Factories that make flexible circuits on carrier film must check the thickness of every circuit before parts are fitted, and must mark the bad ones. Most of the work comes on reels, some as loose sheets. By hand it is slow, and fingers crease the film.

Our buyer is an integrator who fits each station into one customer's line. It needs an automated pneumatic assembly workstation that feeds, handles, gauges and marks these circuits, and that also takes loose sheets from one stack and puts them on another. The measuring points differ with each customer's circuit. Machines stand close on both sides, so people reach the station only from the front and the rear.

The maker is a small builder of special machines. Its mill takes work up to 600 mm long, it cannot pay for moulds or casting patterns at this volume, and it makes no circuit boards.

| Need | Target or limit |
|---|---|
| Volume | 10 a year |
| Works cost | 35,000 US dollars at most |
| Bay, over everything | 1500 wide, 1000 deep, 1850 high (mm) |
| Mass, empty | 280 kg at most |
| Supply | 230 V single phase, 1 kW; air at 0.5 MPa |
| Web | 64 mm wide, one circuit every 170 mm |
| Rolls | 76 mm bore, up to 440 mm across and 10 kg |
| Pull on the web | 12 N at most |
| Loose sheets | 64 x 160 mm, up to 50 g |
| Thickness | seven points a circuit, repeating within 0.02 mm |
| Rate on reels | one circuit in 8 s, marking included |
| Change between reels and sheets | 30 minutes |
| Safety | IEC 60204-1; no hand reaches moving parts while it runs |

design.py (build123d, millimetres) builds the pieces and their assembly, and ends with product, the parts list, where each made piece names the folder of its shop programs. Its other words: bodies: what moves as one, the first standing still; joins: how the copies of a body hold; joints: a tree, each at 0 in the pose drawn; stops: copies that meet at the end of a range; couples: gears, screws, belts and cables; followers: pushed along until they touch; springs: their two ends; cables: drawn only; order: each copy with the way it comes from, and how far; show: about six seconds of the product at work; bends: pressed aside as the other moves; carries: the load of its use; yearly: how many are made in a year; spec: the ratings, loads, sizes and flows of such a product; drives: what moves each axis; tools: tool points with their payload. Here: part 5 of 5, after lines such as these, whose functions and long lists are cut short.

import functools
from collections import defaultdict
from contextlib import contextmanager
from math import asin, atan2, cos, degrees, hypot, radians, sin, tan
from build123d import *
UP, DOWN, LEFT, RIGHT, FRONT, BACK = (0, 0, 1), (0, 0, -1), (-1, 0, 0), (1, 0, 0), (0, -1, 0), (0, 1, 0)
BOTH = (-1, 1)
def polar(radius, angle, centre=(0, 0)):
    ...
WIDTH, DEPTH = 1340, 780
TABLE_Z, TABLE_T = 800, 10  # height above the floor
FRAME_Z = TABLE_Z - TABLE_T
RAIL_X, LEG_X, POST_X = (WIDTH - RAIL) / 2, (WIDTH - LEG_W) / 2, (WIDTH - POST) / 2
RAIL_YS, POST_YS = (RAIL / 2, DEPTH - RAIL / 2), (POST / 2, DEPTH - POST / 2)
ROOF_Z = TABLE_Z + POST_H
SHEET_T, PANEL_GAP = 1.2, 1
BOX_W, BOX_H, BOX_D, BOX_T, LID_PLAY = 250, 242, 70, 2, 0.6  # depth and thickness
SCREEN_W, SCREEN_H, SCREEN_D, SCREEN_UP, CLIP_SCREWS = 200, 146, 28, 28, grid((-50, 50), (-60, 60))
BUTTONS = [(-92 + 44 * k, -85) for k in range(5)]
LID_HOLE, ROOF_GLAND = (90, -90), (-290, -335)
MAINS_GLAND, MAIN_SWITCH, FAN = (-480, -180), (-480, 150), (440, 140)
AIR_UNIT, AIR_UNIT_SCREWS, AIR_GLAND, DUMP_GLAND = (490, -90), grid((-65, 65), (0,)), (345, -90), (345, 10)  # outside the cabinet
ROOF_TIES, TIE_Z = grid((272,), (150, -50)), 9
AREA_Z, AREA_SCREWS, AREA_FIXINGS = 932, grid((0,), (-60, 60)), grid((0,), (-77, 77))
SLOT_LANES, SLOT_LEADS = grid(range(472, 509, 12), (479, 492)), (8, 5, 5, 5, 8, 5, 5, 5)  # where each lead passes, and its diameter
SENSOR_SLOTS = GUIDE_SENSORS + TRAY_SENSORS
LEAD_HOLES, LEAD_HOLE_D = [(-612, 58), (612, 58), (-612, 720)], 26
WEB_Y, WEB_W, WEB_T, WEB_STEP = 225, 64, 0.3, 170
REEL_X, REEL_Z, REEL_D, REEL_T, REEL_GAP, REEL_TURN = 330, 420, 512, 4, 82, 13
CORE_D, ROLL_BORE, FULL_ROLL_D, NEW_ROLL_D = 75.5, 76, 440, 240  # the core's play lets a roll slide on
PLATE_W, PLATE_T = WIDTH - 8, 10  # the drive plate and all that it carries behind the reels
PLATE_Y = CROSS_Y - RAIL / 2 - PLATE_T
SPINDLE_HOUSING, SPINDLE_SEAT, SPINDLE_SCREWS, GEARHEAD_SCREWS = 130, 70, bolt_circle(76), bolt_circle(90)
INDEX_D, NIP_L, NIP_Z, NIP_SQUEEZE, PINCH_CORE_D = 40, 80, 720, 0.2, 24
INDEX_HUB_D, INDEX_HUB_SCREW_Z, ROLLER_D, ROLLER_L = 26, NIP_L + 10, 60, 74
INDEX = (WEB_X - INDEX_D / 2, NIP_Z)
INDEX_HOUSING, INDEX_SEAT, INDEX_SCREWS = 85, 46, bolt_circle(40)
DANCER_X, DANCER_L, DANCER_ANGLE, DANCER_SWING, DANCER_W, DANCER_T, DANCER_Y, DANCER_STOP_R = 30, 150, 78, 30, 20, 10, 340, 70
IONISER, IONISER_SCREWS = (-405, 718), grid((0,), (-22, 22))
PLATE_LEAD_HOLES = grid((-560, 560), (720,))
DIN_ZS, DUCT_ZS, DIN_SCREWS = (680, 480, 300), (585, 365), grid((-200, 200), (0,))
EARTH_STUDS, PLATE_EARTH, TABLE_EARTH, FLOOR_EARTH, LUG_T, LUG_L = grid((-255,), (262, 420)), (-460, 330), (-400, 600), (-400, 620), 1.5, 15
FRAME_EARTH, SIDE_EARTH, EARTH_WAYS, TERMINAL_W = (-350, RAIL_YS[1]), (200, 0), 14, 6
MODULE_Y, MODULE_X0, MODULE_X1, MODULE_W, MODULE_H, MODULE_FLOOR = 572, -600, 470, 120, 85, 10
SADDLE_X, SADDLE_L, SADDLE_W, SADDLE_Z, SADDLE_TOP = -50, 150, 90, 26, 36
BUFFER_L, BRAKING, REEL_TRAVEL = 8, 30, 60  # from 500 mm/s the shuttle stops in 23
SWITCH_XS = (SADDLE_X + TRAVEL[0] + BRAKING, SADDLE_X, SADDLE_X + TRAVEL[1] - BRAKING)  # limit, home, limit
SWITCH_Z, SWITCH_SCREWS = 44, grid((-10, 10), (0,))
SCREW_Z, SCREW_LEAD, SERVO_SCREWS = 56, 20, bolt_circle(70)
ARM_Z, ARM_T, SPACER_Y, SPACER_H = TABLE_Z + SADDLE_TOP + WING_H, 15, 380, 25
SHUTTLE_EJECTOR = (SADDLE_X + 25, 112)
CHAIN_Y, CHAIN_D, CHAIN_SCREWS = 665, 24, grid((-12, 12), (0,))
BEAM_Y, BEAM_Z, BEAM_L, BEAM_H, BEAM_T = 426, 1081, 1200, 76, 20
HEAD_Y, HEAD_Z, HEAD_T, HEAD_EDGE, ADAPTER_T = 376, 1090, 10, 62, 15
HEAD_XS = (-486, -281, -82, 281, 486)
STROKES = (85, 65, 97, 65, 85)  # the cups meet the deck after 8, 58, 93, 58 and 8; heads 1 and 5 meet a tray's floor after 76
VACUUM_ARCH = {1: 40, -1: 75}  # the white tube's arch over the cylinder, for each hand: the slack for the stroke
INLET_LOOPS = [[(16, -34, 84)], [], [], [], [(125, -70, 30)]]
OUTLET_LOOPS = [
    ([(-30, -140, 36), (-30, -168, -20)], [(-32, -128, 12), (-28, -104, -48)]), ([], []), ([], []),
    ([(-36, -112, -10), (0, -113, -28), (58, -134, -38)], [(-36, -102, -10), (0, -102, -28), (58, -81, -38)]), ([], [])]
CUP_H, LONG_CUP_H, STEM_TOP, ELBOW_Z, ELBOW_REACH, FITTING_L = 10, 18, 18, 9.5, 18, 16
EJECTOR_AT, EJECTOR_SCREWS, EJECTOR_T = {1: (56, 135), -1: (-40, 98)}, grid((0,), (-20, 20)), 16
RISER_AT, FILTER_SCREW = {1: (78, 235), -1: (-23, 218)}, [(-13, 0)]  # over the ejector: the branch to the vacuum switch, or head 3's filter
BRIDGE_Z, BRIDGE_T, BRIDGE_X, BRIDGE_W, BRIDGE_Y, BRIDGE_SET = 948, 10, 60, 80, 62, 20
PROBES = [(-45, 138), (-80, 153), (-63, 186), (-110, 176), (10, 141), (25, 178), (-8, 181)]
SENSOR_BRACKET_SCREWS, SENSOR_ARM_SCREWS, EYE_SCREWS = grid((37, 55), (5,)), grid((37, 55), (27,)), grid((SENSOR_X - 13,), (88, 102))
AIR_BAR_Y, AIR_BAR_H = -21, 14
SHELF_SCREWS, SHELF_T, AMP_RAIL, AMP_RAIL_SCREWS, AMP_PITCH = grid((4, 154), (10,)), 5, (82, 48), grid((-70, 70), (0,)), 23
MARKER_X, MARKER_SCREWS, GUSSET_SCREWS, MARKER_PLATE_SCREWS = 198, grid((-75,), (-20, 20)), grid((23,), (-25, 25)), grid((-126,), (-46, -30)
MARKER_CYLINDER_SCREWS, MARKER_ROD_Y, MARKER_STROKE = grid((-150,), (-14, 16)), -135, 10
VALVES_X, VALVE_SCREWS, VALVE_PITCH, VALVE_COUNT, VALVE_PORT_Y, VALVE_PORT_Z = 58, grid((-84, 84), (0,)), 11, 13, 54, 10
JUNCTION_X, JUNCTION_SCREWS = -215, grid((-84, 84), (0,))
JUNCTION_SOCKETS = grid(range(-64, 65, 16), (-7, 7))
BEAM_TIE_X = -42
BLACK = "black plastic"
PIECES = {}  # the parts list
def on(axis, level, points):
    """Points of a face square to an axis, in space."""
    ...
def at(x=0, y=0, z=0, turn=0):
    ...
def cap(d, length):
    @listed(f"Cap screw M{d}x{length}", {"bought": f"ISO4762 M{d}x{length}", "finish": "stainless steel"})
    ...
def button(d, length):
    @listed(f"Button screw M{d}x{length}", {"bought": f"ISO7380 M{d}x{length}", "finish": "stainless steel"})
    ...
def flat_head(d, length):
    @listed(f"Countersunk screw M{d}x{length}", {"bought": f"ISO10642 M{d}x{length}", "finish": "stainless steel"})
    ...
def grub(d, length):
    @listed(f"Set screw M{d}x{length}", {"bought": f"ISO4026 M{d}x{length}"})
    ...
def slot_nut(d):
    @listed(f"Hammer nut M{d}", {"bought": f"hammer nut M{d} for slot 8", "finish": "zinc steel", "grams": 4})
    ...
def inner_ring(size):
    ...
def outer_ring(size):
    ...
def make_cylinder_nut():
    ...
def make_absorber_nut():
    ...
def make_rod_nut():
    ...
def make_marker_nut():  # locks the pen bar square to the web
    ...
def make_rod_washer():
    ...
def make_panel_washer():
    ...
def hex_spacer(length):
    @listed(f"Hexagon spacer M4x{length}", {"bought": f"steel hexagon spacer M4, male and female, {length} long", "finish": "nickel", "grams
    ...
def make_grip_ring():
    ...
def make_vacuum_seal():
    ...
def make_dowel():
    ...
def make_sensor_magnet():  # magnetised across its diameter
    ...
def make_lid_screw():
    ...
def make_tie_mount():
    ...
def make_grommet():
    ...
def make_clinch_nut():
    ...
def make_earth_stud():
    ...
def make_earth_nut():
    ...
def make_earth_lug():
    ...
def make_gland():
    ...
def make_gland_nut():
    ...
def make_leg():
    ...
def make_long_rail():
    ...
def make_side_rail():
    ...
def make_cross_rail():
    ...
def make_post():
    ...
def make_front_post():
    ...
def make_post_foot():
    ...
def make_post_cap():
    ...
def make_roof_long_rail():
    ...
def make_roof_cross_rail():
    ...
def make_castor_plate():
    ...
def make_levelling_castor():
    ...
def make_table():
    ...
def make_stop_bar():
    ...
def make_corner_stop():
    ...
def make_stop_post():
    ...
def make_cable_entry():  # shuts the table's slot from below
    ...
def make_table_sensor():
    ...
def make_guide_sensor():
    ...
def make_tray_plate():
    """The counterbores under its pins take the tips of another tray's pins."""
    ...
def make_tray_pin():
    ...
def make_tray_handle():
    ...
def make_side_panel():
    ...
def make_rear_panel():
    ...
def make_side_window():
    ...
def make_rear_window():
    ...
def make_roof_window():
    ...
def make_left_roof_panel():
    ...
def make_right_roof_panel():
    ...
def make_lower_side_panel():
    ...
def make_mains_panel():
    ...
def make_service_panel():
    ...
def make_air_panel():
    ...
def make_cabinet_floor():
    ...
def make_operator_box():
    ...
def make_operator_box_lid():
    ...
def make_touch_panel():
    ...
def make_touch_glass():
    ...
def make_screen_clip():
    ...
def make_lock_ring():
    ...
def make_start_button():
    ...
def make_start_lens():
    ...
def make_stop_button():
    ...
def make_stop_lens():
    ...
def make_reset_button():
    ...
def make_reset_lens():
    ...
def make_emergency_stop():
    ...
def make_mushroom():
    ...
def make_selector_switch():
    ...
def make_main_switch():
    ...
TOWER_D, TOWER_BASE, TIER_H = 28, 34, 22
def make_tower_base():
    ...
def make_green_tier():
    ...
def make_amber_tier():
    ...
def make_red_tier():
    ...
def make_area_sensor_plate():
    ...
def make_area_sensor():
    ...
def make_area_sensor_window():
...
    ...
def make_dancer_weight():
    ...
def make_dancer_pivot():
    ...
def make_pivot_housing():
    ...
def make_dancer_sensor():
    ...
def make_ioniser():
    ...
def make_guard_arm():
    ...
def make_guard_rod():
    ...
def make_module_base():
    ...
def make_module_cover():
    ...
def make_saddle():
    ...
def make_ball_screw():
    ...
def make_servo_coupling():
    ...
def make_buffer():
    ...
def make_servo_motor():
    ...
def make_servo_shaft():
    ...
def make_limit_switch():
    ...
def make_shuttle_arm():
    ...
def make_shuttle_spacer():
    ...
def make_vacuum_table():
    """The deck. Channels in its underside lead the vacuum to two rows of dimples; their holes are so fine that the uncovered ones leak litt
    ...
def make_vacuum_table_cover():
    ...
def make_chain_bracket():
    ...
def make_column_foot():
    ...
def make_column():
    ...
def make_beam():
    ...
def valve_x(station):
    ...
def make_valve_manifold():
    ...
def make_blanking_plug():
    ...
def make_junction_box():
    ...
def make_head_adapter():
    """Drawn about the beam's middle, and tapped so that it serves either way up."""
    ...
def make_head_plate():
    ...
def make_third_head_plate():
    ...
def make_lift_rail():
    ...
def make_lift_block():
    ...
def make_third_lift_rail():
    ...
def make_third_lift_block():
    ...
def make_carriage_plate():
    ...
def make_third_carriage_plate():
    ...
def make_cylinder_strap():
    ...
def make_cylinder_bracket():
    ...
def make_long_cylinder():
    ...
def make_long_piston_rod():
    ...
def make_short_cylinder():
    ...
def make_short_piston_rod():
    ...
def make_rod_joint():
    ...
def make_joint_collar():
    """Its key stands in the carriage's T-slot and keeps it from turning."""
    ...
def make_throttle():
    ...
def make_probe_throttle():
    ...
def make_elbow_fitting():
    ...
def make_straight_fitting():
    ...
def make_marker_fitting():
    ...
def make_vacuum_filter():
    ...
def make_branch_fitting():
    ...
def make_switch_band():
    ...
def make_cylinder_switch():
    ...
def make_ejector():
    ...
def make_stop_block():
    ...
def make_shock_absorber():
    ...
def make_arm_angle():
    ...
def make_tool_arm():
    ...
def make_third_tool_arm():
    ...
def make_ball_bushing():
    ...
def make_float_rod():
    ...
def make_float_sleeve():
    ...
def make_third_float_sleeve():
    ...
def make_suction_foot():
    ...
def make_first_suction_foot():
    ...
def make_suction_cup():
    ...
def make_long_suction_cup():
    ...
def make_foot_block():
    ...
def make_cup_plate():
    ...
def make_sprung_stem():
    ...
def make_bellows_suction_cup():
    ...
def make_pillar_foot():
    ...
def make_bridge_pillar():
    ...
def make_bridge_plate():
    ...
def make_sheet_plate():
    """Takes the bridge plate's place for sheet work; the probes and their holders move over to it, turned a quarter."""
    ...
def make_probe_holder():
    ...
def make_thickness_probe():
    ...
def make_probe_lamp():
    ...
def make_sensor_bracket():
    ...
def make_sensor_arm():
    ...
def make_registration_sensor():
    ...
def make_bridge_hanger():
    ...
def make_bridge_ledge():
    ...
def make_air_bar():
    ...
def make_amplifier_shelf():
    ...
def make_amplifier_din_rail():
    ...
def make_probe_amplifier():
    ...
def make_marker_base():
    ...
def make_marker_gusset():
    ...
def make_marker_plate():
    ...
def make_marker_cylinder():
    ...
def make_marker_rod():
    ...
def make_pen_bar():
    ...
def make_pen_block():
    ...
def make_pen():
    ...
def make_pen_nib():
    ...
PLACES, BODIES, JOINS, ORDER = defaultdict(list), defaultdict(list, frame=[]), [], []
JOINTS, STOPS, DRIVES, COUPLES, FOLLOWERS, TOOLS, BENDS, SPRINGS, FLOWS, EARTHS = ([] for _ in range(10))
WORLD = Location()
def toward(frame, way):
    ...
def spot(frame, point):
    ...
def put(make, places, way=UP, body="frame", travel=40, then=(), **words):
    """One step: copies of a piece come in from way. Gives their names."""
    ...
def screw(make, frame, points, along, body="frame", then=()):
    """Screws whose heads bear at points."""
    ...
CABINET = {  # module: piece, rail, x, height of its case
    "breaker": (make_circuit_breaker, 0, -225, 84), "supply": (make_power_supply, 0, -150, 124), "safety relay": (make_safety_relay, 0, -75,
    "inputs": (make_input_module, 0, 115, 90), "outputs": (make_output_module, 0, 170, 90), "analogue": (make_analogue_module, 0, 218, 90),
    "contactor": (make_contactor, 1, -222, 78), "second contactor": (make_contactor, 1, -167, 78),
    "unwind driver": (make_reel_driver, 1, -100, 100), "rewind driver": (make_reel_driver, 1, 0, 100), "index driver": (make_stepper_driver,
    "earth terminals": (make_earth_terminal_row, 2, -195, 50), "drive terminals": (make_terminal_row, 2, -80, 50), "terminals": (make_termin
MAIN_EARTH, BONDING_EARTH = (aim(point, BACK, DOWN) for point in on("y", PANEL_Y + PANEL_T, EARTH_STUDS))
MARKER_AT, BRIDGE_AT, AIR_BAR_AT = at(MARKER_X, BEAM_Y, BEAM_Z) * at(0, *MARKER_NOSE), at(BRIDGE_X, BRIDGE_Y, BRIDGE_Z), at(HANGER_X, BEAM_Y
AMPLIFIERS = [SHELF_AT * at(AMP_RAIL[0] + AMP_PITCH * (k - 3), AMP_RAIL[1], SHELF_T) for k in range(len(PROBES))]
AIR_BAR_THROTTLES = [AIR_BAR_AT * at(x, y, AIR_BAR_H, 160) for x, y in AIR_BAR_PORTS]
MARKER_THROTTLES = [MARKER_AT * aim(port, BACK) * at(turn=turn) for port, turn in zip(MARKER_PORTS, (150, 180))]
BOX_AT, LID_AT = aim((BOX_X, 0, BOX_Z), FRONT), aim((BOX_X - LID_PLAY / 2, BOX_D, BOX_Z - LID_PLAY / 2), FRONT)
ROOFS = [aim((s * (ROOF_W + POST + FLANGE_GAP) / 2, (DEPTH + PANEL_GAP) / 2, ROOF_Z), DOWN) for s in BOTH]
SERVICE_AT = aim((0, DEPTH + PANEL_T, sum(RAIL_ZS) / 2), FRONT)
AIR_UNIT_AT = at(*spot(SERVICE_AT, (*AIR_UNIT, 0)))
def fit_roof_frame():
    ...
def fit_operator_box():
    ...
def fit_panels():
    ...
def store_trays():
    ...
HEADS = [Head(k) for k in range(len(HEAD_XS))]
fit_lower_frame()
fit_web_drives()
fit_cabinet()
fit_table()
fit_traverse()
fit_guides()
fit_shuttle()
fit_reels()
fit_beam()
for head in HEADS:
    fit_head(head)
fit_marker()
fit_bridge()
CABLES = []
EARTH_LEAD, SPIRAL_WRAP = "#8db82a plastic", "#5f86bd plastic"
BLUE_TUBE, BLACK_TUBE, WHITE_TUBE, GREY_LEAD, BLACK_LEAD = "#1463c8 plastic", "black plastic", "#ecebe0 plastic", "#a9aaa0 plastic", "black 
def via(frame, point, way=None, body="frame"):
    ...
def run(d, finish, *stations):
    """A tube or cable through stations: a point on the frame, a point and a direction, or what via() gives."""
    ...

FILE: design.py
def to_valve(x, station, port):
    """From a place behind the beam, along it, into one port of a valve."""
    end, z = VALVES_X + valve_x(station), BEAM_Z + VALVE_PORT_Z * port
    way, lane = (1 if end > x else -1), 562 + 2 * station
    beside = [((x + 45 * way, lane, z), (way, 0, 0)), ((end - 35 * way, lane, z), (way, 0, 0))] if abs(end - x) > 100 else [((end, lane, z + 25), DOWN)]
    return [*beside, ((end, BEAM_Y + BEAM_T + VALVE_PORT_Y, z), FRONT)]


def to_junction(x, socket):
    u, v = JUNCTION_SOCKETS[socket]
    end, z = JUNCTION_X + u, BEAM_Z + v
    way = 1 if end > x else -1
    beside = [((x + 30 * way, 542, z), (way, 0, 0)), ((end - 25 * way, 542, z), (way, 0, 0))] if abs(end - x) > 70 else []
    return [((x, 505, 1125), (0, 0.4, -1)), *beside, ((end, BEAM_Y + BEAM_T + 28, z), FRONT)]


def terminal(name, end=1, beside=0):
    """A module's upper (1) or lower (-1) terminals, and a point in the free room behind them."""
    _, rail, x, high = CABINET[name]
    x += beside
    z = DIN_ZS[rail] + end * high / 2
    return [((x, 600, z + end * 16), FRONT), ((x, 505, z + end * 16), FRONT), ((x, 465 if rail == 2 else 480, z), (0, 0, -end))]


def backward(stations):
    return [(point, tuple(-v for v in way)) for point, way in reversed(stations)]


def down_the_slot(lane):
    """From behind the beam through the table's cable slot, into the room behind the electrical plate."""
    x, y = SLOT_LANES[lane]
    return [((x - 50, 520, 1062 + 3 * lane), RIGHT), ((x + 6, y, 990), DOWN), ((x, y, 850), DOWN), ((x, y, 775), DOWN), ((x - 50, 615, 735 - 4 * lane), LEFT)]


def plumb_head(h):
    x, _, top = spot(h.top, (0, 0, 0))
    mouth = (0, ELBOW_REACH, ELBOW_Z)

    def arch(beside, above):
        return [((x + beside, HEAD_Y + 30, top + above), BACK), ((x + beside + 6, 458, top - 15), (0, 0.2, -1)), ((x + beside + 12, 480, 1150), (0, 0.3, -1))]

    run(6, BLUE_TUBE, via(h.throttles[1], mouth, BACK), *arch(2, 56), *to_valve(x + 14, h.k, 1))
    run(6, BLACK_TUBE, via(h.throttles[0], mouth, BACK), ((x - 14, HEAD_Y - 45, top - 40), UP), *arch(-6, 49), *to_valve(x + 6, h.k, -1))
    run(16, SPIRAL_WRAP, *arch(-2, 0)[1:])
    inlet = spot(h.ejector, (36, 15, EJECTOR_T / 2))
    run(6, BLUE_TUBE, (inlet, RIGHT), ((inlet[0] + 28, 450, inlet[2] - 12), (0, 1, -0.4)), ((inlet[0] + 28, 556, 1140), DOWN), *to_valve(inlet[0] + 28, 5 + h.k, 1))
    suction = via(h.ejector, (17, 40, EJECTOR_T / 2), BACK)
    if h.third:
        put(make_vacuum_filter, h.riser, BACK)
        screw(button(3, 8), h.riser, on("y", 3 - EJECTOR_T / 2, FILTER_SCREW), FRONT)
        run(6, WHITE_TUBE, suction, via(h.riser, (0, 0, -26), UP))
        riser = via(h.riser, (0, 0, 32), UP)
    else:
        put(make_branch_fitting, h.riser, BACK)
        run(6, BLUE_TUBE, suction, via(h.riser, (-5, 0, -14), UP))
        run(6, GREY_LEAD, via(h.riser, (5, 0, -14), DOWN), via(h.ejector, (22, 40, -24), FRONT), via(h.ejector, (17, 16, 0), UP))
        riser = via(h.riser, (0, 0, 14), UP)
    put(make_branch_fitting, h.branch, UP, h.carriage)
    run(6, WHITE_TUBE, riser, ((x - 2, HEAD_Y - 6, top + VACUUM_ARCH[h.hand]), (-1, -1.4, 0)), ((x - 22, HEAD_Y - 51, top - 35), DOWN), via(h.rod, (-14, -42, 126), DOWN),
        *(via(h.arm, point, body=h.carriage) for point in INLET_LOOPS[h.k]), via(h.branch, (0, 0, 14), DOWN, h.carriage))
    ends = [via(f, (0, 0, FITTING_L), DOWN, h.foot) for f in h.fittings] if h.wide else [via(f, mouth, FRONT, h.foot) for f in h.elbows]
    for s, loop, end in zip(BOTH, OUTLET_LOOPS[h.k], ends):
        run(6, WHITE_TUBE, via(h.branch, (5 * s, 0, -14), DOWN, h.carriage), *(via(h.arm, point, body=h.carriage) for point in loop), end)
    edge = HEAD_XS[h.k] + (34 if h.third else 100)
    for k, switch in enumerate(h.switches):
        z = spot(switch, (0, 0, 0))[2]
        run(2.5, GREY_LEAD, via(switch, (13, -6, 11 - 22 * k), (0, 0, 1 - 2 * k)), ((edge - 12, HEAD_Y - 16, z + 24 - 52 * k), RIGHT), ((edge + 4, HEAD_Y + 30, z + 12 - 56 * k), (0, 1, -0.5)), *to_junction(edge, 3 * h.k + k))
    lead = via(h.ejector, (17, -32, EJECTOR_T / 2), FRONT)
    run(2.5, GREY_LEAD, lead, ((lead[1][0], 450, 1146), BACK), *to_junction(lead[1][0], 3 * h.k + 2))


def wire_bridge():
    for (x, y), amplifier, throttle in zip(sorted(PROBES), AMPLIFIERS, AIR_BAR_THROTTLES):
        probe = BRIDGE_AT * at(x, y, BRIDGE_T)
        bundle = BRIDGE_AT * at(-16 + x / 4, 250, 182)
        run(4, BLACK_TUBE, via(probe, (0, 12, 88), UP, "bridge"), via(bundle, (0, 0, 0), (0, 1, 0.6), "bridge"), via(throttle, (0, ELBOW_REACH, ELBOW_Z), FRONT))
        socket = spot(amplifier, (0, -34, 33.6))
        run(3, BLACK_LEAD, via(probe, (0, 0, 100), UP, "bridge"), via(bundle, (0, -3, 5), (0, 1, 0.6), "bridge"), ((socket[0] - 10, BEAM_Y - 21, 1176), (0.4, 1, 0.1)), (socket, DOWN))
    for a, b in zip(AMPLIFIERS, AMPLIFIERS[1:]):
        run(2.5, BLACK_LEAD, via(a, (1, 40, 20), BACK), via(a, (AMP_PITCH / 2, 54, 20), RIGHT), via(b, (-1, 40, 20), FRONT))
    run(5, GREY_LEAD, via(BRIDGE_AT, (EYE_SCREWS[0][0], 82, 43), FRONT, "bridge"), via(BRIDGE_AT, (-90, 52, 85), UP, "bridge"), via(BRIDGE_AT, (-102, 170, 145), (0, 1, 0.2), "bridge"), *(((BEAM_TIE_X, BEAM_Y + y, BEAM_Z + BEAM_H / 2 + TIE_Z), BACK) for y in (0, BEAM_T)), *to_junction(BEAM_TIE_X, 15))
    run(6, BLUE_TUBE, via(AIR_BAR_AT, (-66, AIR_BAR_Y, 6), LEFT), ((-48, 440, 1152), (0, 1, 0.6)), ((-42, 510, 1185), BACK), ((-30, 575, 1135), DOWN), *to_valve(-30, 10, 1))
    for port, throttle, finish in zip(BOTH, MARKER_THROTTLES, (BLACK_TUBE, BLUE_TUBE)):
        run(4, finish, via(throttle, (0, ELBOW_REACH, ELBOW_Z), BACK), ((MARKER_X + 2, 322, 1148 + 12 * port), (0, 1, 0.2)), ((MARKER_X + 6, BEAM_Y, 1160 + 3 * port), BACK), ((MARKER_X + 12, 565, 1125), DOWN), *to_valve(MARKER_X + 12, 11, port))
    run(2.5, GREY_LEAD, via(MARKER_AT, (-8, -124, 22), BACK), ((MARKER_X - 2, 322, 1149), (0, 1, 0.6)), ((MARKER_X, BEAM_Y, 1166), BACK), *to_junction(MARKER_X, 16))


def wire_shuttle():
    ejector = at(0, SPACER_Y, ARM_Z) * at(*SHUTTLE_EJECTOR, ARM_T, 180)
    low, high, bight, chain = TABLE_Z + 19, ARM_Z + ARM_T + 19, 265, at(SADDLE_X)
    loop = [((bight, CHAIN_Y, low), RIGHT), ((bight + 62, CHAIN_Y, low + 62), UP), ((bight, CHAIN_Y, low + 124), LEFT)]
    through = [via(chain, (-30, CHAIN_Y, low), RIGHT), *loop, *(via(chain, (x, CHAIN_Y, high), LEFT, "shuttle") for x in (22, -30))]
    run(CHAIN_D, BLACK, via(chain, (0, CHAIN_Y, low), RIGHT), *loop, via(chain, (0, CHAIN_Y, high), LEFT, "shuttle"))
    run(6, BLUE_TUBE, ((VALVES_X + valve_x(12), BEAM_Y + BEAM_T + VALVE_PORT_Y, BEAM_Z + VALVE_PORT_Z), BACK), via(chain, (20, 725, 1020), (-0.4, 0.2, -1)), via(chain, (-70, 725, 870), DOWN), *through,
        via(chain, (-62, 560, high), FRONT, "shuttle"), via(ejector, (36, 15, EJECTOR_T / 2), LEFT, "shuttle"))
    run(6, WHITE_TUBE, via(ejector, (17, 40, EJECTOR_T / 2), BACK, "shuttle"), via(WORLD, (-ELBOW_REACH, SPACER_Y + 20 + ELBOW_Z, ARM_Z + ARM_T + 10), RIGHT, "shuttle"))
    u, v = JUNCTION_SOCKETS[17]
    run(3, GREY_LEAD, ((JUNCTION_X + u, BEAM_Y + BEAM_T + 28, BEAM_Z + v), BACK), via(chain, (-95, 720, 1000), (0.1, 0.2, -1)), via(chain, (-82, 725, 870), DOWN), *through,
        via(chain, (-48, 590, high), FRONT, "shuttle"), via(ejector, (17, -32, EJECTOR_T / 2), BACK, "shuttle"))
    u, v = LEAD_HOLES[2]
    for k, x in enumerate(SWITCH_XS):
        y = MODULE_Y + MODULE_W / 2 + 3.5
        run(3, BLACK_LEAD, ((x - 15, y, TABLE_Z + SWITCH_Z), LEFT), ((x - 80, y + 4 * k, TABLE_Z + 2), LEFT), *[((u + 70, y + 4 * k, TABLE_Z + 4), LEFT)] * (k > 0), ((u + 18, v - 25, TABLE_Z + 26), (-1, 2, 0)),
            *(((*polar(4, 50 * k - 50, (u, v)), z), DOWN) for z in (TABLE_Z + 4, FRAME_Z - 10)), ((-500, 660, 724 - 4 * k), RIGHT), *terminal("inputs"))


def wire_cabinet():
    gland, switch = (spot(SERVICE_AT, (*c, 0)) for c in (MAINS_GLAND, MAIN_SWITCH))
    run(8, BLACK_LEAD, ((gland[0], DEPTH + 70, gland[2]), FRONT), ((gland[0], DEPTH - 30, gland[2]), FRONT), ((gland[0], 690, 480), UP), ((switch[0] - 4, switch[1] - 45, switch[2]), BACK))
    run(8, BLACK_LEAD, ((switch[0] + 4, switch[1] - 45, switch[2]), FRONT), *terminal("breaker"))
    for a, end_a, b, end_b in (
            ("breaker", -1, "supply", -1), ("breaker", -1, "contactor", 1), ("drive terminals", 1, "contactor", 1), ("contactor", -1, "second contactor", -1),
            *(("supply", 1, row, 1) for row in ("terminals", "drive terminals", "field terminals")), *((row, 1, "safety relay", -1) for row in ("terminals", "field terminals")), ("terminals", 1, "controller", -1),
            *(("safety relay", -1, load, 1) for load in ("contactor", "second contactor", "servo driver")), ("inputs", -1, "servo driver", 1),
            *((a, 1, module, end) for module in ("inputs", "outputs", "analogue") for a, end in (("field terminals", -1), ("controller", 1))),
            ("analogue", -1, "unwind driver", 1), ("analogue", -1, "rewind driver", 1),
            *((a, end, f"{driver} driver", 1) for driver in ("unwind", "rewind", "index", "servo") for a, end in (("controller", -1), ("second contactor", 1)))):
        run(4, "#24408e plastic", *backward(terminal(a, end_a)), *terminal(b, end_b))
    back = PLATE_Y + PLATE_T
    for name, s in zip(("unwind", "rewind"), BOTH):
        run(5, BLACK_LEAD, ((s * REEL_X, back + SPINDLE_HOUSING + 110, REEL_Z + 52), UP), ((s * 250, 645, 505), (-s, 0, 0)), *terminal(f"{name} driver", -1))
        run(3, GREY_LEAD, ((s * DANCER_X, back + 16, NIP_Z), BACK), ((s * (DANCER_X + 25), 422, NIP_Z), (s, 0, 0)), ((s * 265, 422, NIP_Z), (s, 0, 0)), ((s * 282, 445, NIP_Z), BACK), ((s * 262, 615, 730), (-s, 0, 0)), *terminal("analogue"))
    run(5, BLACK_LEAD, ((INDEX[0], back + INDEX_HOUSING + 80, NIP_Z - 40.5), DOWN), ((270, 630, 600), LEFT), *terminal("index driver"))
    for k in (0, 1):
        run(5, "#e07b1a plastic" if k else BLACK_LEAD, ((MODULE_X1 + 163 + 8 * k, MODULE_Y, TABLE_Z + SCREW_Z + 42), UP), ((545, 535, 920 + 6 * k), (-1, -1, 0)), *down_the_slot(5 + k)[2:4], ((440, 625, 640), LEFT), *terminal("servo driver"))
    run(3, BLACK_LEAD, via(SERVICE_AT, (FAN[0], FAN[1] - 60, 15), FRONT), *terminal("terminals"))
    unit, box = AIR_UNIT_AT, BEAM_Y + BEAM_T + 15
    run(8, BLUE_TUBE, via(unit, (100, 90, 0), FRONT), via(unit, (55, 32, 0), LEFT))
    run(8, BLUE_TUBE, ((VALVES_X + 77, box, BEAM_Z - 18), RIGHT), *down_the_slot(0)[:4], ((420, 660, 560), (-0.3, 0.4, -1)), *(via(SERVICE_AT, (*AIR_GLAND, z), DOWN) for z in (20, -28)),
        via(unit, (-115, 56, 0), RIGHT), via(unit, (-55, 32, 0), RIGHT))
    run(4, BLACK_LEAD, via(unit, (-38, 31, 70), UP), via(unit, (-100, 56, 100), LEFT), *(via(SERVICE_AT, (*DUMP_GLAND, z), UP) for z in (-28, 20)), ((230, 670, 390), (-1, -1, -1)), *terminal("field terminals"))
    run(5, "#3f6fb5 plastic", ((VALVES_X + 77, box, BEAM_Z + 18), RIGHT), *down_the_slot(2), *terminal("outputs"))
    for lane, z, module in ((3, -10, "inputs"), (7, 0, "outputs")):
        run(5, BLACK_LEAD, ((JUNCTION_X + 76, box, BEAM_Z + z), RIGHT), ((-60, 515, 1050 + z), RIGHT), ((200, 515, 1050 + z), RIGHT), *down_the_slot(lane), *terminal(module))
    run(5, BLACK_LEAD, via(AMPLIFIERS[-1], (11, 0, 25), RIGHT), ((235, 490, 1104), (1, 0, -0.6)), *down_the_slot(1), *terminal("controller"))
    lid = spot(LID_AT, (*LID_HOLE, 0))
    for k, centre in enumerate([*BUTTONS, (0, SCREEN_UP)]):
        inside = [via(BOX_AT, ((centre[0] + LID_HOLE[0]) / 2, (centre[1] + LID_HOLE[1]) / 2, -52))] * (k != 4)
        run(2.5, BLACK_LEAD, via(BOX_AT, (*centre, -45 if k < 5 else -28), DOWN), *inside, ((lid[0], BOX_D - 9, lid[2]), BACK), ((lid[0], BOX_D, lid[2]), BACK))
    ties = [via(ROOFS[1], (x, y + dy, SHEET_T + TIE_Z), FRONT) for x, y in ROOF_TIES for dy in (8, -8)]
    run(8, BLACK_LEAD, (lid, BACK), ((lid[0], BOX_D + 30, lid[2]), BACK), *ties, ((620, 520, 1400), DOWN), ((620, 520, 1150), DOWN), ((508, 490, 980), DOWN), *down_the_slot(4)[2:], *terminal("terminals"))
    for s, (x, y) in zip(BOTH, LEAD_HOLES):
        hole = PLATE_LEAD_HOLES[s > 0]
        run(4, BLACK_LEAD, ((s * 628, 24, AREA_Z - 67), DOWN), ((x, y, TABLE_Z), DOWN), ((x, y + 40, 740), BACK), ((hole[0], PLATE_Y - 10, hole[1]), BACK), ((hole[0], 450, hole[1]), BACK), ((s * 420, 635, 725), (-s, 0, 0)), *terminal("safety relay"))
    for k, (x, y) in enumerate(SENSOR_SLOTS):
        s = BOTH[x > 0]
        u, z = polar(4, 60 + 60 * (k // 2), PLATE_LEAD_HOLES[x > 0])
        run(3, GREY_LEAD, ((x, y + 21, FRAME_Z - 8), BACK), ((x + 25 * s, 320, 756), (s, 0.2, -0.3)), ((u, PLATE_Y - 10, z), BACK), ((u, 450, z), BACK), ((s * 420, 640, 732), (-s, 0, 0)), *terminal("inputs"))
    x, z = PLATE_LEAD_HOLES[0]
    run(4, GREY_LEAD, ((IONISER[0] - 10, PLATE_Y - 50, IONISER[1]), LEFT), ((x, PLATE_Y - 10, z - 3.8), BACK), ((x, 450, z - 3.8), BACK), ((-420, 645, 600), (1, 0, -1)), *terminal("field terminals"))
    roof, (x, y) = spot(ROOFS[0], (*ROOF_GLAND, 0)), LEAD_HOLES[2]
    run(4, "#3a1c18 plastic", ((-POST_X, POST_YS[0] + TOWER_D / 2, ROOF_Z + 8), BACK), ((roof[0], 640, ROOF_Z + 4), BACK), ((roof[0], roof[1] - 18, ROOF_Z + 46), BACK), ((roof[0], roof[1], ROOF_Z + 26), DOWN),
        ((roof[0], roof[1], ROOF_Z - 30), DOWN), ((x, y, FRAME_Z - 10), DOWN), ((-500, 660, 730), RIGHT), *terminal("outputs"))


def wire_earth():
    def to_lug(face):
        return [(spot(face, (LUG_L + 20, 0, 70)), toward(face, DOWN)), (spot(face, (LUG_L, 0, 2.5)), toward(face, LEFT))]

    run(3, EARTH_LEAD, via(SERVICE_AT, (*MAINS_GLAND, 32), UP), *to_lug(MAIN_EARTH))
    ends = [to_lug(face) for face in EARTHS if face is not MAIN_EARTH] + [terminal("supply", -1, 20), terminal("servo driver", -1)]
    for way, end in enumerate(sorted(ends, key=lambda stations: stations[0][0][0])):
        start = backward(terminal("earth terminals", 1, TERMINAL_W * (way - (EARTH_WAYS - 1) / 2)))
        run(3, EARTH_LEAD, *start, (start[-1][0][0], 650, start[-1][0][2]), *end)


def web_step(count):
    """The angle of each wheel after so many steps of the web."""
    wheels = {"index": INDEX_D, "unwind": FULL_ROLL_D, "rewind": NEW_ROLL_D, "idler roller": ROLLER_D, "unwind dancer roller": -ROLLER_D, "rewind dancer roller": -ROLLER_D}
    return {name: round(degrees(2 * count * WEB_STEP / d)) for name, d in wheels.items()}


for head in HEADS:
    plumb_head(head)
wire_bridge()
wire_shuttle()
wire_cabinet()
fit_roof_frame()
fit_operator_box()
fit_panels()
wire_earth()
store_trays()

if __name__ == "__main__":
    assembly = Compound(children=[
        *[place * make_leg() for place in PLACES["Leg"]],  # Leg
        *[place * make_castor_plate() for place in PLACES["Castor plate"]],  # Castor plate
        *[place * cap(8, 20)() for place in PLACES["Cap screw M8x20"]],  # Cap screw M8x20
        *[place * make_levelling_castor() for place in PLACES["Levelling castor"]],  # Levelling castor
        *[place * make_long_rail() for place in PLACES["Long rail"]],  # Long rail
        *[place * button(8, 20)() for place in PLACES["Button screw M8x20"]],  # Button screw M8x20
        *[place * make_side_rail() for place in PLACES["Side rail"]],  # Side rail
        *[place * make_cross_rail() for place in PLACES["Cross rail"]],  # Cross rail
        *[place * slot_nut(6)() for place in PLACES["Hammer nut M6"]],  # Hammer nut M6
        *[place * make_drive_plate() for place in PLACES["Drive plate"]],  # Drive plate
        *[place * make_grommet() for place in PLACES["Grommet"]],  # Grommet
        *[place * make_earth_lug() for place in PLACES["Earth lug"]],  # Earth lug
        *[place * button(4, 8)() for place in PLACES["Button screw M4x8"]],  # Button screw M4x8
        *[place * cap(6, 20)() for place in PLACES["Cap screw M6x20"]],  # Cap screw M6x20
        *[place * make_pivot_housing() for place in PLACES["Pivot housing"]],  # Pivot housing
        *[place * make_dancer_pivot() for place in PLACES["Dancer pivot"]],  # Dancer pivot
        *[place * inner_ring(6001)() for place in PLACES["Bearing 6001 inner ring"]],  # Bearing 6001 inner ring
        *[place * outer_ring(6001)() for place in PLACES["Bearing 6001 outer ring"]],  # Bearing 6001 outer ring
        *[place * cap(4, 16)() for place in PLACES["Cap screw M4x16"]],  # Cap screw M4x16
        *[place * make_stop_post() for place in PLACES["Stop post"]],  # Stop post
        *[place * cap(5, 20)() for place in PLACES["Cap screw M5x20"]],  # Cap screw M5x20
        *[place * make_pinch_arm() for place in PLACES["Pinch arm"]],  # Pinch arm
        *[place * make_pinch_roller() for place in PLACES["Pinch roller"]],  # Pinch roller
        *[place * make_pinch_tyre() for place in PLACES["Pinch tyre"]],  # Pinch tyre
        *[place * inner_ring(688)() for place in PLACES["Bearing 688 inner ring"]],  # Bearing 688 inner ring
        *[place * outer_ring(688)() for place in PLACES["Bearing 688 outer ring"]],  # Bearing 688 outer ring
        *[place * make_roller_axle() for place in PLACES["Roller axle"]],  # Roller axle
        *[place * make_grip_ring() for place in PLACES["Grip ring"]],  # Grip ring
        *[place * make_dancer_post() for place in PLACES["Dancer post"]],  # Dancer post
        *[place * grub(4, 5)() for place in PLACES["Set screw M4x5"]],  # Set screw M4x5
        *[place * cap(6, 10)() for place in PLACES["Cap screw M6x10"]],  # Cap screw M6x10
        *[place * make_spring_seat() for place in PLACES["Spring seat"]],  # Spring seat
        *[place * make_pinch_spring() for place in PLACES["Pinch spring"]],  # Pinch spring
        *[place * make_roller() for place in PLACES["Roller"]],  # Roller
        *[place * make_roller_post() for place in PLACES["Roller post"]],  # Roller post
        *[place * make_index_housing() for place in PLACES["Index housing"]],  # Index housing
        *[place * make_index_shaft() for place in PLACES["Index shaft"]],  # Index shaft
        *[place * make_index_sleeve() for place in PLACES["Index sleeve"]],  # Index sleeve
        *[place * make_index_coupling() for place in PLACES["Index coupling"]],  # Index coupling
        *[place * cap(3, 12)() for place in PLACES["Cap screw M3x12"]],  # Cap screw M3x12
        *[place * make_index_motor() for place in PLACES["Index motor"]],  # Index motor
        *[place * make_index_motor_shaft() for place in PLACES["Index motor shaft"]],  # Index motor shaft
        *[place * cap(4, 12)() for place in PLACES["Cap screw M4x12"]],  # Cap screw M4x12
        *[place * make_index_roller() for place in PLACES["Index roller"]],  # Index roller
        *[place * make_index_roller_hub() for place in PLACES["Index roller hub"]],  # Index roller hub
        *[place * make_spindle_housing() for place in PLACES["Spindle housing"]],  # Spindle housing
        *[place * make_reel_shaft() for place in PLACES["Reel shaft"]],  # Reel shaft
        *[place * inner_ring(6205)() for place in PLACES["Bearing 6205 inner ring"]],  # Bearing 6205 inner ring
        *[place * outer_ring(6205)() for place in PLACES["Bearing 6205 outer ring"]],  # Bearing 6205 outer ring
        *[place * make_spindle_sleeve() for place in PLACES["Spindle sleeve"]],  # Spindle sleeve
        *[place * grub(6, 8)() for place in PLACES["Set screw M6x8"]],  # Set screw M6x8
        *[place * make_reel_coupling() for place in PLACES["Reel coupling"]],  # Reel coupling
        *[place * cap(5, 16)() for place in PLACES["Cap screw M5x16"]],  # Cap screw M5x16
        *[place * make_reel_motor() for place in PLACES["Reel motor"]],  # Reel motor
        *[place * make_reel_motor_output() for place in PLACES["Reel motor output"]],  # Reel motor output
        *[place * make_sensor_magnet() for place in PLACES["Sensor magnet"]],  # Sensor magnet
        *[place * make_dancer_sensor() for place in PLACES["Dancer sensor"]],  # Dancer sensor
        *[place * make_dancer_arm() for place in PLACES["Dancer arm"]],  # Dancer arm
        *[place * make_dancer_weight() for place in PLACES["Dancer weight"]],  # Dancer weight
        *[place * make_guard_arm() for place in PLACES["Guard arm"]],  # Guard arm
        *[place * make_guard_rod() for place in PLACES["Guard rod"]],  # Guard rod
        *[place * cap(5, 25)() for place in PLACES["Cap screw M5x25"]],  # Cap screw M5x25
        *[place * make_ioniser() for place in PLACES["Ioniser"]],  # Ioniser
        *[place * button(5, 12)() for place in PLACES["Button screw M5x12"]],  # Button screw M5x12
        *[place * slot_nut(5)() for place in PLACES["Hammer nut M5"]],  # Hammer nut M5
        *[place * make_electrical_plate() for place in PLACES["Electrical plate"]],  # Electrical plate
        *[place * make_clinch_nut() for place in PLACES["Clinch nut"]],  # Clinch nut
        *[place * make_earth_stud() for place in PLACES["Earth stud"]],  # Earth stud
        *[place * make_earth_nut() for place in PLACES["Earth nut"]],  # Earth nut
        *[place * make_cabinet_din_rail() for place in PLACES["Cabinet din rail"]],  # Cabinet din rail
        *[place * make_wire_duct() for place in PLACES["Wire duct"]],  # Wire duct
        *[place * button(4, 6)() for place in PLACES["Button screw M4x6"]],  # Button screw M4x6
        *[place * make_circuit_breaker() for place in PLACES["Circuit breaker"]],  # Circuit breaker
        *[place * make_power_supply() for place in PLACES["Power supply"]],  # Power supply
        *[place * make_safety_relay() for place in PLACES["Safety relay"]],  # Safety relay
        *[place * make_controller() for place in PLACES["Controller"]],  # Controller
        *[place * make_input_module() for place in PLACES["Input module"]],  # Input module
        *[place * make_output_module() for place in PLACES["Output module"]],  # Output module
        *[place * make_analogue_module() for place in PLACES["Analogue module"]],  # Analogue module
        *[place * make_contactor() for place in PLACES["Contactor"]],  # Contactor
        *[place * make_reel_driver() for place in PLACES["Reel driver"]],  # Reel driver
        *[place * make_stepper_driver() for place in PLACES["Stepper driver"]],  # Stepper driver
        *[place * make_servo_driver() for place in PLACES["Servo driver"]],  # Servo driver
        *[place * make_earth_terminal_row() for place in PLACES["Earth terminal row"]],  # Earth terminal row
        *[place * make_terminal_row() for place in PLACES["Terminal row"]],  # Terminal row
        *[place * button(5, 10)() for place in PLACES["Button screw M5x10"]],  # Button screw M5x10
        *[place * make_table() for place in PLACES["Table"]],  # Table
        *[place * make_post_foot() for place in PLACES["Post foot"]],  # Post foot
        *[place * make_front_post() for place in PLACES["Front post"]],  # Front post
        *[place * flat_head(8, 40)() for place in PLACES["Countersunk screw M8x40"]],  # Countersunk screw M8x40
        *[place * make_post() for place in PLACES["Post"]],  # Post
        *[place * flat_head(8, 25)() for place in PLACES["Countersunk screw M8x25"]],  # Countersunk screw M8x25
        *[place * make_cable_entry() for place in PLACES["Cable entry"]],  # Cable entry
        *[place * flat_head(6, 20)() for place in PLACES["Countersunk screw M6x20"]],  # Countersunk screw M6x20

        *[place * make_guide_sensor() for place in PLACES["Guide sensor"]],  # Guide sensor
        *[place * make_table_sensor() for place in PLACES["Table sensor"]],  # Table sensor
        *[place * flat_head(3, 16)() for place in PLACES["Countersunk screw M3x16"]],  # Countersunk screw M3x16
        *[place * hex_spacer(45)() for place in PLACES["Hexagon spacer M4x45"]],  # Hexagon spacer M4x45
        *[place * make_nip_guard() for place in PLACES["Nip guard"]],  # Nip guard
        *[place * make_stop_bar() for place in PLACES["Stop bar"]],  # Stop bar
        *[place * make_corner_stop() for place in PLACES["Corner stop"]],  # Corner stop
        *[place * make_module_base() for place in PLACES["Module base"]],  # Module base
        *[place * make_module_cover() for place in PLACES["Module cover"]],  # Module cover
        *[place * make_saddle() for place in PLACES["Saddle"]],  # Saddle
        *[place * make_ball_screw() for place in PLACES["Ball screw"]],  # Ball screw
        *[place * make_servo_coupling() for place in PLACES["Servo coupling"]],  # Servo coupling
        *[place * make_buffer() for place in PLACES["Buffer"]],  # Buffer
        *[place * make_servo_motor() for place in PLACES["Servo motor"]],  # Servo motor
        *[place * make_servo_shaft() for place in PLACES["Servo shaft"]],  # Servo shaft
        *[place * make_limit_switch() for place in PLACES["Limit switch"]],  # Limit switch
        *[place * make_chain_bracket() for place in PLACES["Chain bracket"]],  # Chain bracket
        *[place * make_entry_cheek() for place in PLACES["Entry cheek"]],  # Entry cheek
        *[place * make_guide_skin() for place in PLACES["Guide skin"]],  # Guide skin
        *[place * button(3, 6)() for place in PLACES["Button screw M3x6"]],  # Button screw M3x6
        *[place * make_foot_bar() for place in PLACES["Foot bar"]],  # Foot bar
        *[place * make_entry_arm() for place in PLACES["Entry arm"]],  # Entry arm
        *[place * button(4, 20)() for place in PLACES["Button screw M4x20"]],  # Button screw M4x20
        *[place * make_edge_guide() for place in PLACES["Edge guide"]],  # Edge guide
        *[place * make_entry_collar() for place in PLACES["Entry collar"]],  # Entry collar
        *[place * make_entry_rod() for place in PLACES["Entry rod"]],  # Entry rod
        *[place * grub(5, 6)() for place in PLACES["Set screw M5x6"]],  # Set screw M5x6
        *[place * make_clamp_lever() for place in PLACES["Clamp lever"]],  # Clamp lever
        *[place * make_knob() for place in PLACES["Knob"]],  # Knob
        *[place * button(5, 20)() for place in PLACES["Button screw M5x20"]],  # Button screw M5x20
        *[place * make_exit_cheek() for place in PLACES["Exit cheek"]],  # Exit cheek
        *[place * make_vacuum_table() for place in PLACES["Vacuum table"]],  # Vacuum table
        *[place * make_vacuum_table_cover() for place in PLACES["Vacuum table cover"]],  # Vacuum table cover
        *[place * make_vacuum_seal() for place in PLACES["Vacuum seal"]],  # Vacuum seal
        *[place * make_shuttle_spacer() for place in PLACES["Shuttle spacer"]],  # Shuttle spacer
        *[place * make_elbow_fitting() for place in PLACES["Elbow fitting"]],  # Elbow fitting
        *[place * make_shuttle_arm() for place in PLACES["Shuttle arm"]],  # Shuttle arm
        *[place * cap(4, 40)() for place in PLACES["Cap screw M4x40"]],  # Cap screw M4x40
        *[place * make_ejector() for place in PLACES["Ejector"]],  # Ejector
        *[place * cap(3, 20)() for place in PLACES["Cap screw M3x20"]],  # Cap screw M3x20
        *[place * make_reel_collar() for place in PLACES["Reel collar"]],  # Reel collar
        *[place * grub(8, 8)() for place in PLACES["Set screw M8x8"]],  # Set screw M8x8
        *[place * make_reel_core() for place in PLACES["Reel core"]],  # Reel core
        *[place * make_supply_roll() for place in PLACES["Supply roll"]],  # Supply roll
        *[place * make_roll_pad() for place in PLACES["Roll pad"]],  # Roll pad
        *[place * make_reel_flange() for place in PLACES["Reel flange"]],  # Reel flange
        *[place * make_reel_hub() for place in PLACES["Reel hub"]],  # Reel hub
        *[place * button(4, 16)() for place in PLACES["Button screw M4x16"]],  # Button screw M4x16
        *[place * make_rewound_roll() for place in PLACES["Rewound roll"]],  # Rewound roll
        *[place * make_web() for place in PLACES["Web"]],  # Web
        *[place * make_column() for place in PLACES["Column"]],  # Column
        *[place * make_column_foot() for place in PLACES["Column foot"]],  # Column foot
        *[place * cap(6, 16)() for place in PLACES["Cap screw M6x16"]],  # Cap screw M6x16
        *[place * make_beam() for place in PLACES["Beam"]],  # Beam
        *[place * make_dowel() for place in PLACES["Dowel"]],  # Dowel
        *[place * make_tie_mount() for place in PLACES["Tie mount"]],  # Tie mount
        *[place * make_valve_manifold() for place in PLACES["Valve manifold"]],  # Valve manifold
        *[place * make_junction_box() for place in PLACES["Junction box"]],  # Junction box
        *[place * make_blanking_plug() for place in PLACES["Blanking plug"]],  # Blanking plug
        *[place * make_head_adapter() for place in PLACES["Head adapter"]],  # Head adapter
        *[place * make_head_plate() for place in PLACES["Head plate"]],  # Head plate
        *[place * make_lift_rail() for place in PLACES["Lift rail"]],  # Lift rail
        *[place * cap(3, 8)() for place in PLACES["Cap screw M3x8"]],  # Cap screw M3x8
        *[place * make_lift_block() for place in PLACES["Lift block"]],  # Lift block
        *[place * make_long_cylinder() for place in PLACES["Long cylinder"]],  # Long cylinder
        *[place * make_long_piston_rod() for place in PLACES["Long piston rod"]],  # Long piston rod
        *[place * make_cylinder_bracket() for place in PLACES["Cylinder bracket"]],  # Cylinder bracket
        *[place * make_cylinder_nut() for place in PLACES["Cylinder nut"]],  # Cylinder nut
        *[place * make_rod_nut() for place in PLACES["Rod nut"]],  # Rod nut
        *[place * make_joint_collar() for place in PLACES["Joint collar"]],  # Joint collar
        *[place * make_rod_joint() for place in PLACES["Rod joint"]],  # Rod joint
        *[place * make_throttle() for place in PLACES["Throttle"]],  # Throttle
        *[place * make_switch_band() for place in PLACES["Switch band"]],  # Switch band
        *[place * make_cylinder_switch() for place in PLACES["Cylinder switch"]],  # Cylinder switch
        *[place * button(3, 12)() for place in PLACES["Button screw M3x12"]],  # Button screw M3x12
        *[place * make_cylinder_strap() for place in PLACES["Cylinder strap"]],  # Cylinder strap
        *[place * button(3, 8)() for place in PLACES["Button screw M3x8"]],  # Button screw M3x8
        *[place * cap(3, 25)() for place in PLACES["Cap screw M3x25"]],  # Cap screw M3x25
        *[place * make_stop_block() for place in PLACES["Stop block"]],  # Stop block
        *[place * cap(4, 30)() for place in PLACES["Cap screw M4x30"]],  # Cap screw M4x30
        *[place * make_shock_absorber() for place in PLACES["Shock absorber"]],  # Shock absorber
        *[place * make_absorber_nut() for place in PLACES["Absorber nut"]],  # Absorber nut
        *[place * make_carriage_plate() for place in PLACES["Carriage plate"]],  # Carriage plate
        *[place * hex_spacer(40)() for place in PLACES["Hexagon spacer M4x40"]],  # Hexagon spacer M4x40
        *[place * make_tool_arm() for place in PLACES["Tool arm"]],  # Tool arm
        *[place * make_arm_angle() for place in PLACES["Arm angle"]],  # Arm angle
        *[place * button(4, 12)() for place in PLACES["Button screw M4x12"]],  # Button screw M4x12
        *[place * make_ball_bushing() for place in PLACES["Ball bushing"]],  # Ball bushing
        *[place * make_float_rod() for place in PLACES["Float rod"]],  # Float rod
        *[place * make_first_suction_foot() for place in PLACES["First suction foot"]],  # First suction foot
        *[place * make_suction_cup() for place in PLACES["Suction cup"]],  # Suction cup
        *[place * make_rod_washer() for place in PLACES["Rod washer"]],  # Rod washer
        *[place * hex_spacer(60)() for place in PLACES["Hexagon spacer M4x60"]],  # Hexagon spacer M4x60
        *[place * make_foot_block() for place in PLACES["Foot block"]],  # Foot block
        *[place * make_cup_plate() for place in PLACES["Cup plate"]],  # Cup plate
        *[place * make_sprung_stem() for place in PLACES["Sprung stem"]],  # Sprung stem
        *[place * make_bellows_suction_cup() for place in PLACES["Bellows suction cup"]],  # Bellows suction cup
        *[place * make_long_suction_cup() for place in PLACES["Long suction cup"]],  # Long suction cup
        *[place * make_straight_fitting() for place in PLACES["Straight fitting"]],  # Straight fitting
        *[place * make_float_sleeve() for place in PLACES["Float sleeve"]],  # Float sleeve
        *[place * make_third_head_plate() for place in PLACES["Third head plate"]],  # Third head plate
        *[place * make_third_lift_rail() for place in PLACES["Third lift rail"]],  # Third lift rail
        *[place * make_third_lift_block() for place in PLACES["Third lift block"]],  # Third lift block
        *[place * make_short_cylinder() for place in PLACES["Short cylinder"]],  # Short cylinder
        *[place * make_short_piston_rod() for place in PLACES["Short piston rod"]],  # Short piston rod
        *[place * make_third_carriage_plate() for place in PLACES["Third carriage plate"]],  # Third carriage plate
        *[place * make_third_tool_arm() for place in PLACES["Third tool arm"]],  # Third tool arm
        *[place * make_suction_foot() for place in PLACES["Suction foot"]],  # Suction foot
        *[place * make_third_float_sleeve() for place in PLACES["Third float sleeve"]],  # Third float sleeve
        *[place * make_marker_base() for place in PLACES["Marker base"]],  # Marker base
        *[place * make_marker_gusset() for place in PLACES["Marker gusset"]],  # Marker gusset
        *[place * make_marker_plate() for place in PLACES["Marker plate"]],  # Marker plate
        *[place * make_marker_cylinder() for place in PLACES["Marker cylinder"]],  # Marker cylinder
        *[place * make_marker_rod() for place in PLACES["Marker rod"]],  # Marker rod
        *[place * make_marker_fitting() for place in PLACES["Marker fitting"]],  # Marker fitting
        *[place * make_marker_nut() for place in PLACES["Marker nut"]],  # Marker nut
        *[place * make_pen_bar() for place in PLACES["Pen bar"]],  # Pen bar
        *[place * make_pen_block() for place in PLACES["Pen block"]],  # Pen block
        *[place * make_pen() for place in PLACES["Pen"]],  # Pen
        *[place * make_pen_nib() for place in PLACES["Pen nib"]],  # Pen nib
        *[place * make_bridge_pillar() for place in PLACES["Bridge pillar"]],  # Bridge pillar
        *[place * make_pillar_foot() for place in PLACES["Pillar foot"]],  # Pillar foot
        *[place * make_bridge_hanger() for place in PLACES["Bridge hanger"]],  # Bridge hanger
        *[place * make_bridge_ledge() for place in PLACES["Bridge ledge"]],  # Bridge ledge
        *[place * make_air_bar() for place in PLACES["Air bar"]],  # Air bar
        *[place * make_probe_throttle() for place in PLACES["Probe throttle"]],  # Probe throttle
        *[place * make_bridge_plate() for place in PLACES["Bridge plate"]],  # Bridge plate
        *[place * make_probe_holder() for place in PLACES["Probe holder"]],  # Probe holder
        *[place * cap(3, 16)() for place in PLACES["Cap screw M3x16"]],  # Cap screw M3x16
        *[place * make_thickness_probe() for place in PLACES["Thickness probe"]],  # Thickness probe
        *[place * make_probe_lamp() for place in PLACES["Probe lamp"]],  # Probe lamp
        *[place * make_sensor_bracket() for place in PLACES["Sensor bracket"]],  # Sensor bracket
        *[place * make_sensor_arm() for place in PLACES["Sensor arm"]],  # Sensor arm
        *[place * make_registration_sensor() for place in PLACES["Registration sensor"]],  # Registration sensor
        *[place * make_amplifier_shelf() for place in PLACES["Amplifier shelf"]],  # Amplifier shelf
        *[place * make_amplifier_din_rail() for place in PLACES["Amplifier din rail"]],  # Amplifier din rail
        *[place * make_probe_amplifier() for place in PLACES["Probe amplifier"]],  # Probe amplifier
        *[place * make_branch_fitting() for place in PLACES["Branch fitting"]],  # Branch fitting
        *[place * make_vacuum_filter() for place in PLACES["Vacuum filter"]],  # Vacuum filter
        *[place * make_roof_long_rail() for place in PLACES["Roof long rail"]],  # Roof long rail
        *[place * make_roof_cross_rail() for place in PLACES["Roof cross rail"]],  # Roof cross rail
        *[place * make_post_cap() for place in PLACES["Post cap"]],  # Post cap
        *[place * make_tower_base() for place in PLACES["Tower base"]],  # Tower base
        *[place * make_green_tier() for place in PLACES["Green tier"]],  # Green tier
        *[place * make_amber_tier() for place in PLACES["Amber tier"]],  # Amber tier
        *[place * make_red_tier() for place in PLACES["Red tier"]],  # Red tier
        *[place * make_area_sensor_plate() for place in PLACES["Area sensor plate"]],  # Area sensor plate
        *[place * make_area_sensor() for place in PLACES["Area sensor"]],  # Area sensor
        *[place * make_area_sensor_window() for place in PLACES["Area sensor window"]],  # Area sensor window
        *[place * make_area_sensor_lens() for place in PLACES["Area sensor lens"]],  # Area sensor lens
        *[place * make_operator_box() for place in PLACES["Operator box"]],  # Operator box
        *[place * button(5, 8)() for place in PLACES["Button screw M5x8"]],  # Button screw M5x8
        *[place * make_touch_panel() for place in PLACES["Touch panel"]],  # Touch panel
        *[place * make_touch_glass() for place in PLACES["Touch glass"]],  # Touch glass
        *[place * make_screen_clip() for place in PLACES["Screen clip"]],  # Screen clip
        *[place * make_selector_switch() for place in PLACES["Selector switch"]],  # Selector switch
        *[place * make_emergency_stop() for place in PLACES["Emergency stop"]],  # Emergency stop
        *[place * make_mushroom() for place in PLACES["Mushroom"]],  # Mushroom
        *[place * make_start_button() for place in PLACES["Start button"]],  # Start button
        *[place * make_start_lens() for place in PLACES["Start lens"]],  # Start lens
        *[place * make_stop_button() for place in PLACES["Stop button"]],  # Stop button
        *[place * make_stop_lens() for place in PLACES["Stop lens"]],  # Stop lens
        *[place * make_reset_button() for place in PLACES["Reset button"]],  # Reset button
        *[place * make_reset_lens() for place in PLACES["Reset lens"]],  # Reset lens
        *[place * make_lock_ring() for place in PLACES["Lock ring"]],  # Lock ring
        *[place * make_operator_box_lid() for place in PLACES["Operator box lid"]],  # Operator box lid
        *[place * make_gland() for place in PLACES["Gland"]],  # Gland
        *[place * make_gland_nut() for place in PLACES["Gland nut"]],  # Gland nut
        *[place * make_lid_screw() for place in PLACES["Lid screw"]],  # Lid screw
        *[place * make_side_panel() for place in PLACES["Side panel"]],  # Side panel
        *[place * make_side_window() for place in PLACES["Side window"]],  # Side window
        *[place * make_panel_washer() for place in PLACES["Panel washer"]],  # Panel washer
        *[place * make_rear_panel() for place in PLACES["Rear panel"]],  # Rear panel
        *[place * make_rear_window() for place in PLACES["Rear window"]],  # Rear window
        *[place * make_lower_side_panel() for place in PLACES["Lower side panel"]],  # Lower side panel
        *[place * slot_nut(4)() for place in PLACES["Hammer nut M4"]],  # Hammer nut M4
        *[place * make_left_roof_panel() for place in PLACES["Left roof panel"]],  # Left roof panel
        *[place * make_roof_window() for place in PLACES["Roof window"]],  # Roof window
        *[place * make_right_roof_panel() for place in PLACES["Right roof panel"]],  # Right roof panel
        *[place * make_cabinet_floor() for place in PLACES["Cabinet floor"]],  # Cabinet floor
        *[place * make_mains_panel() for place in PLACES["Mains panel"]],  # Mains panel
        *[place * make_main_switch() for place in PLACES["Main switch"]],  # Main switch
        *[place * make_air_panel() for place in PLACES["Air panel"]],  # Air panel
        *[place * make_air_unit() for place in PLACES["Air unit"]],  # Air unit
        *[place * make_fan() for place in PLACES["Fan"]],  # Fan
        *[place * make_service_panel() for place in PLACES["Service panel"]],  # Service panel
        *[place * make_tray_plate() for place in PLACES["Tray plate"]],  # Tray plate
        *[place * make_tray_pin() for place in PLACES["Tray pin"]],  # Tray pin
        *[place * make_tray_handle() for place in PLACES["Tray handle"]],  # Tray handle
        *[place * make_sheet_plate() for place in PLACES["Sheet plate"]],  # Sheet plate
    ])

product = {
    "name": "Automated pneumatic assembly workstation, reel-fed, with five suction heads and a gauging bridge",
    "yearly": 10,
    "pieces": PIECES,
    "bodies": dict(BODIES),
    "joins": JOINS,
    "joints": JOINTS,
    "stops": STOPS,
    "couples": COUPLES,
    "followers": FOLLOWERS,
    "bends": BENDS,
    "springs": SPRINGS,
    "drives": DRIVES,
    "tools": TOOLS,
    "cables": CABLES,
    "order": ORDER,
    "carries": [{"on": [f"Reel core-{k}"], "newtons": 100} for k in (1, 2)],
    "show": [
        {"move": web_step(1), "seconds": 1},
        {"move": {"traverse": -REEL_TRAVEL}, "seconds": 0.6},
        {"move": {"lift 3": STROKES[2]}, "seconds": 0.4},
        {"move": {"lift 3": 0, "lift 1": STROKES[0], "lift 2": STROKES[1]}, "seconds": 0.4},
        {"move": {"traverse": REEL_TRAVEL, "lift 1": 0, "lift 2": 0}, "seconds": 1.2},
        {"move": {"marker": MARKER_STROKE, "lift 4": STROKES[3], "lift 5": STROKES[4]}, "seconds": 0.4},
        {"move": {"marker": 0, "lift 4": 0, "lift 5": 0}, "seconds": 0.4},
        {"move": {"traverse": 0}, "seconds": 0.6},
        {"move": web_step(2), "seconds": 1},
    ],
    "spec": {"grams": 215000, "size": [WIDTH, None, None], "volts": 230, "watts": 1000, "flows": FLOWS},
}
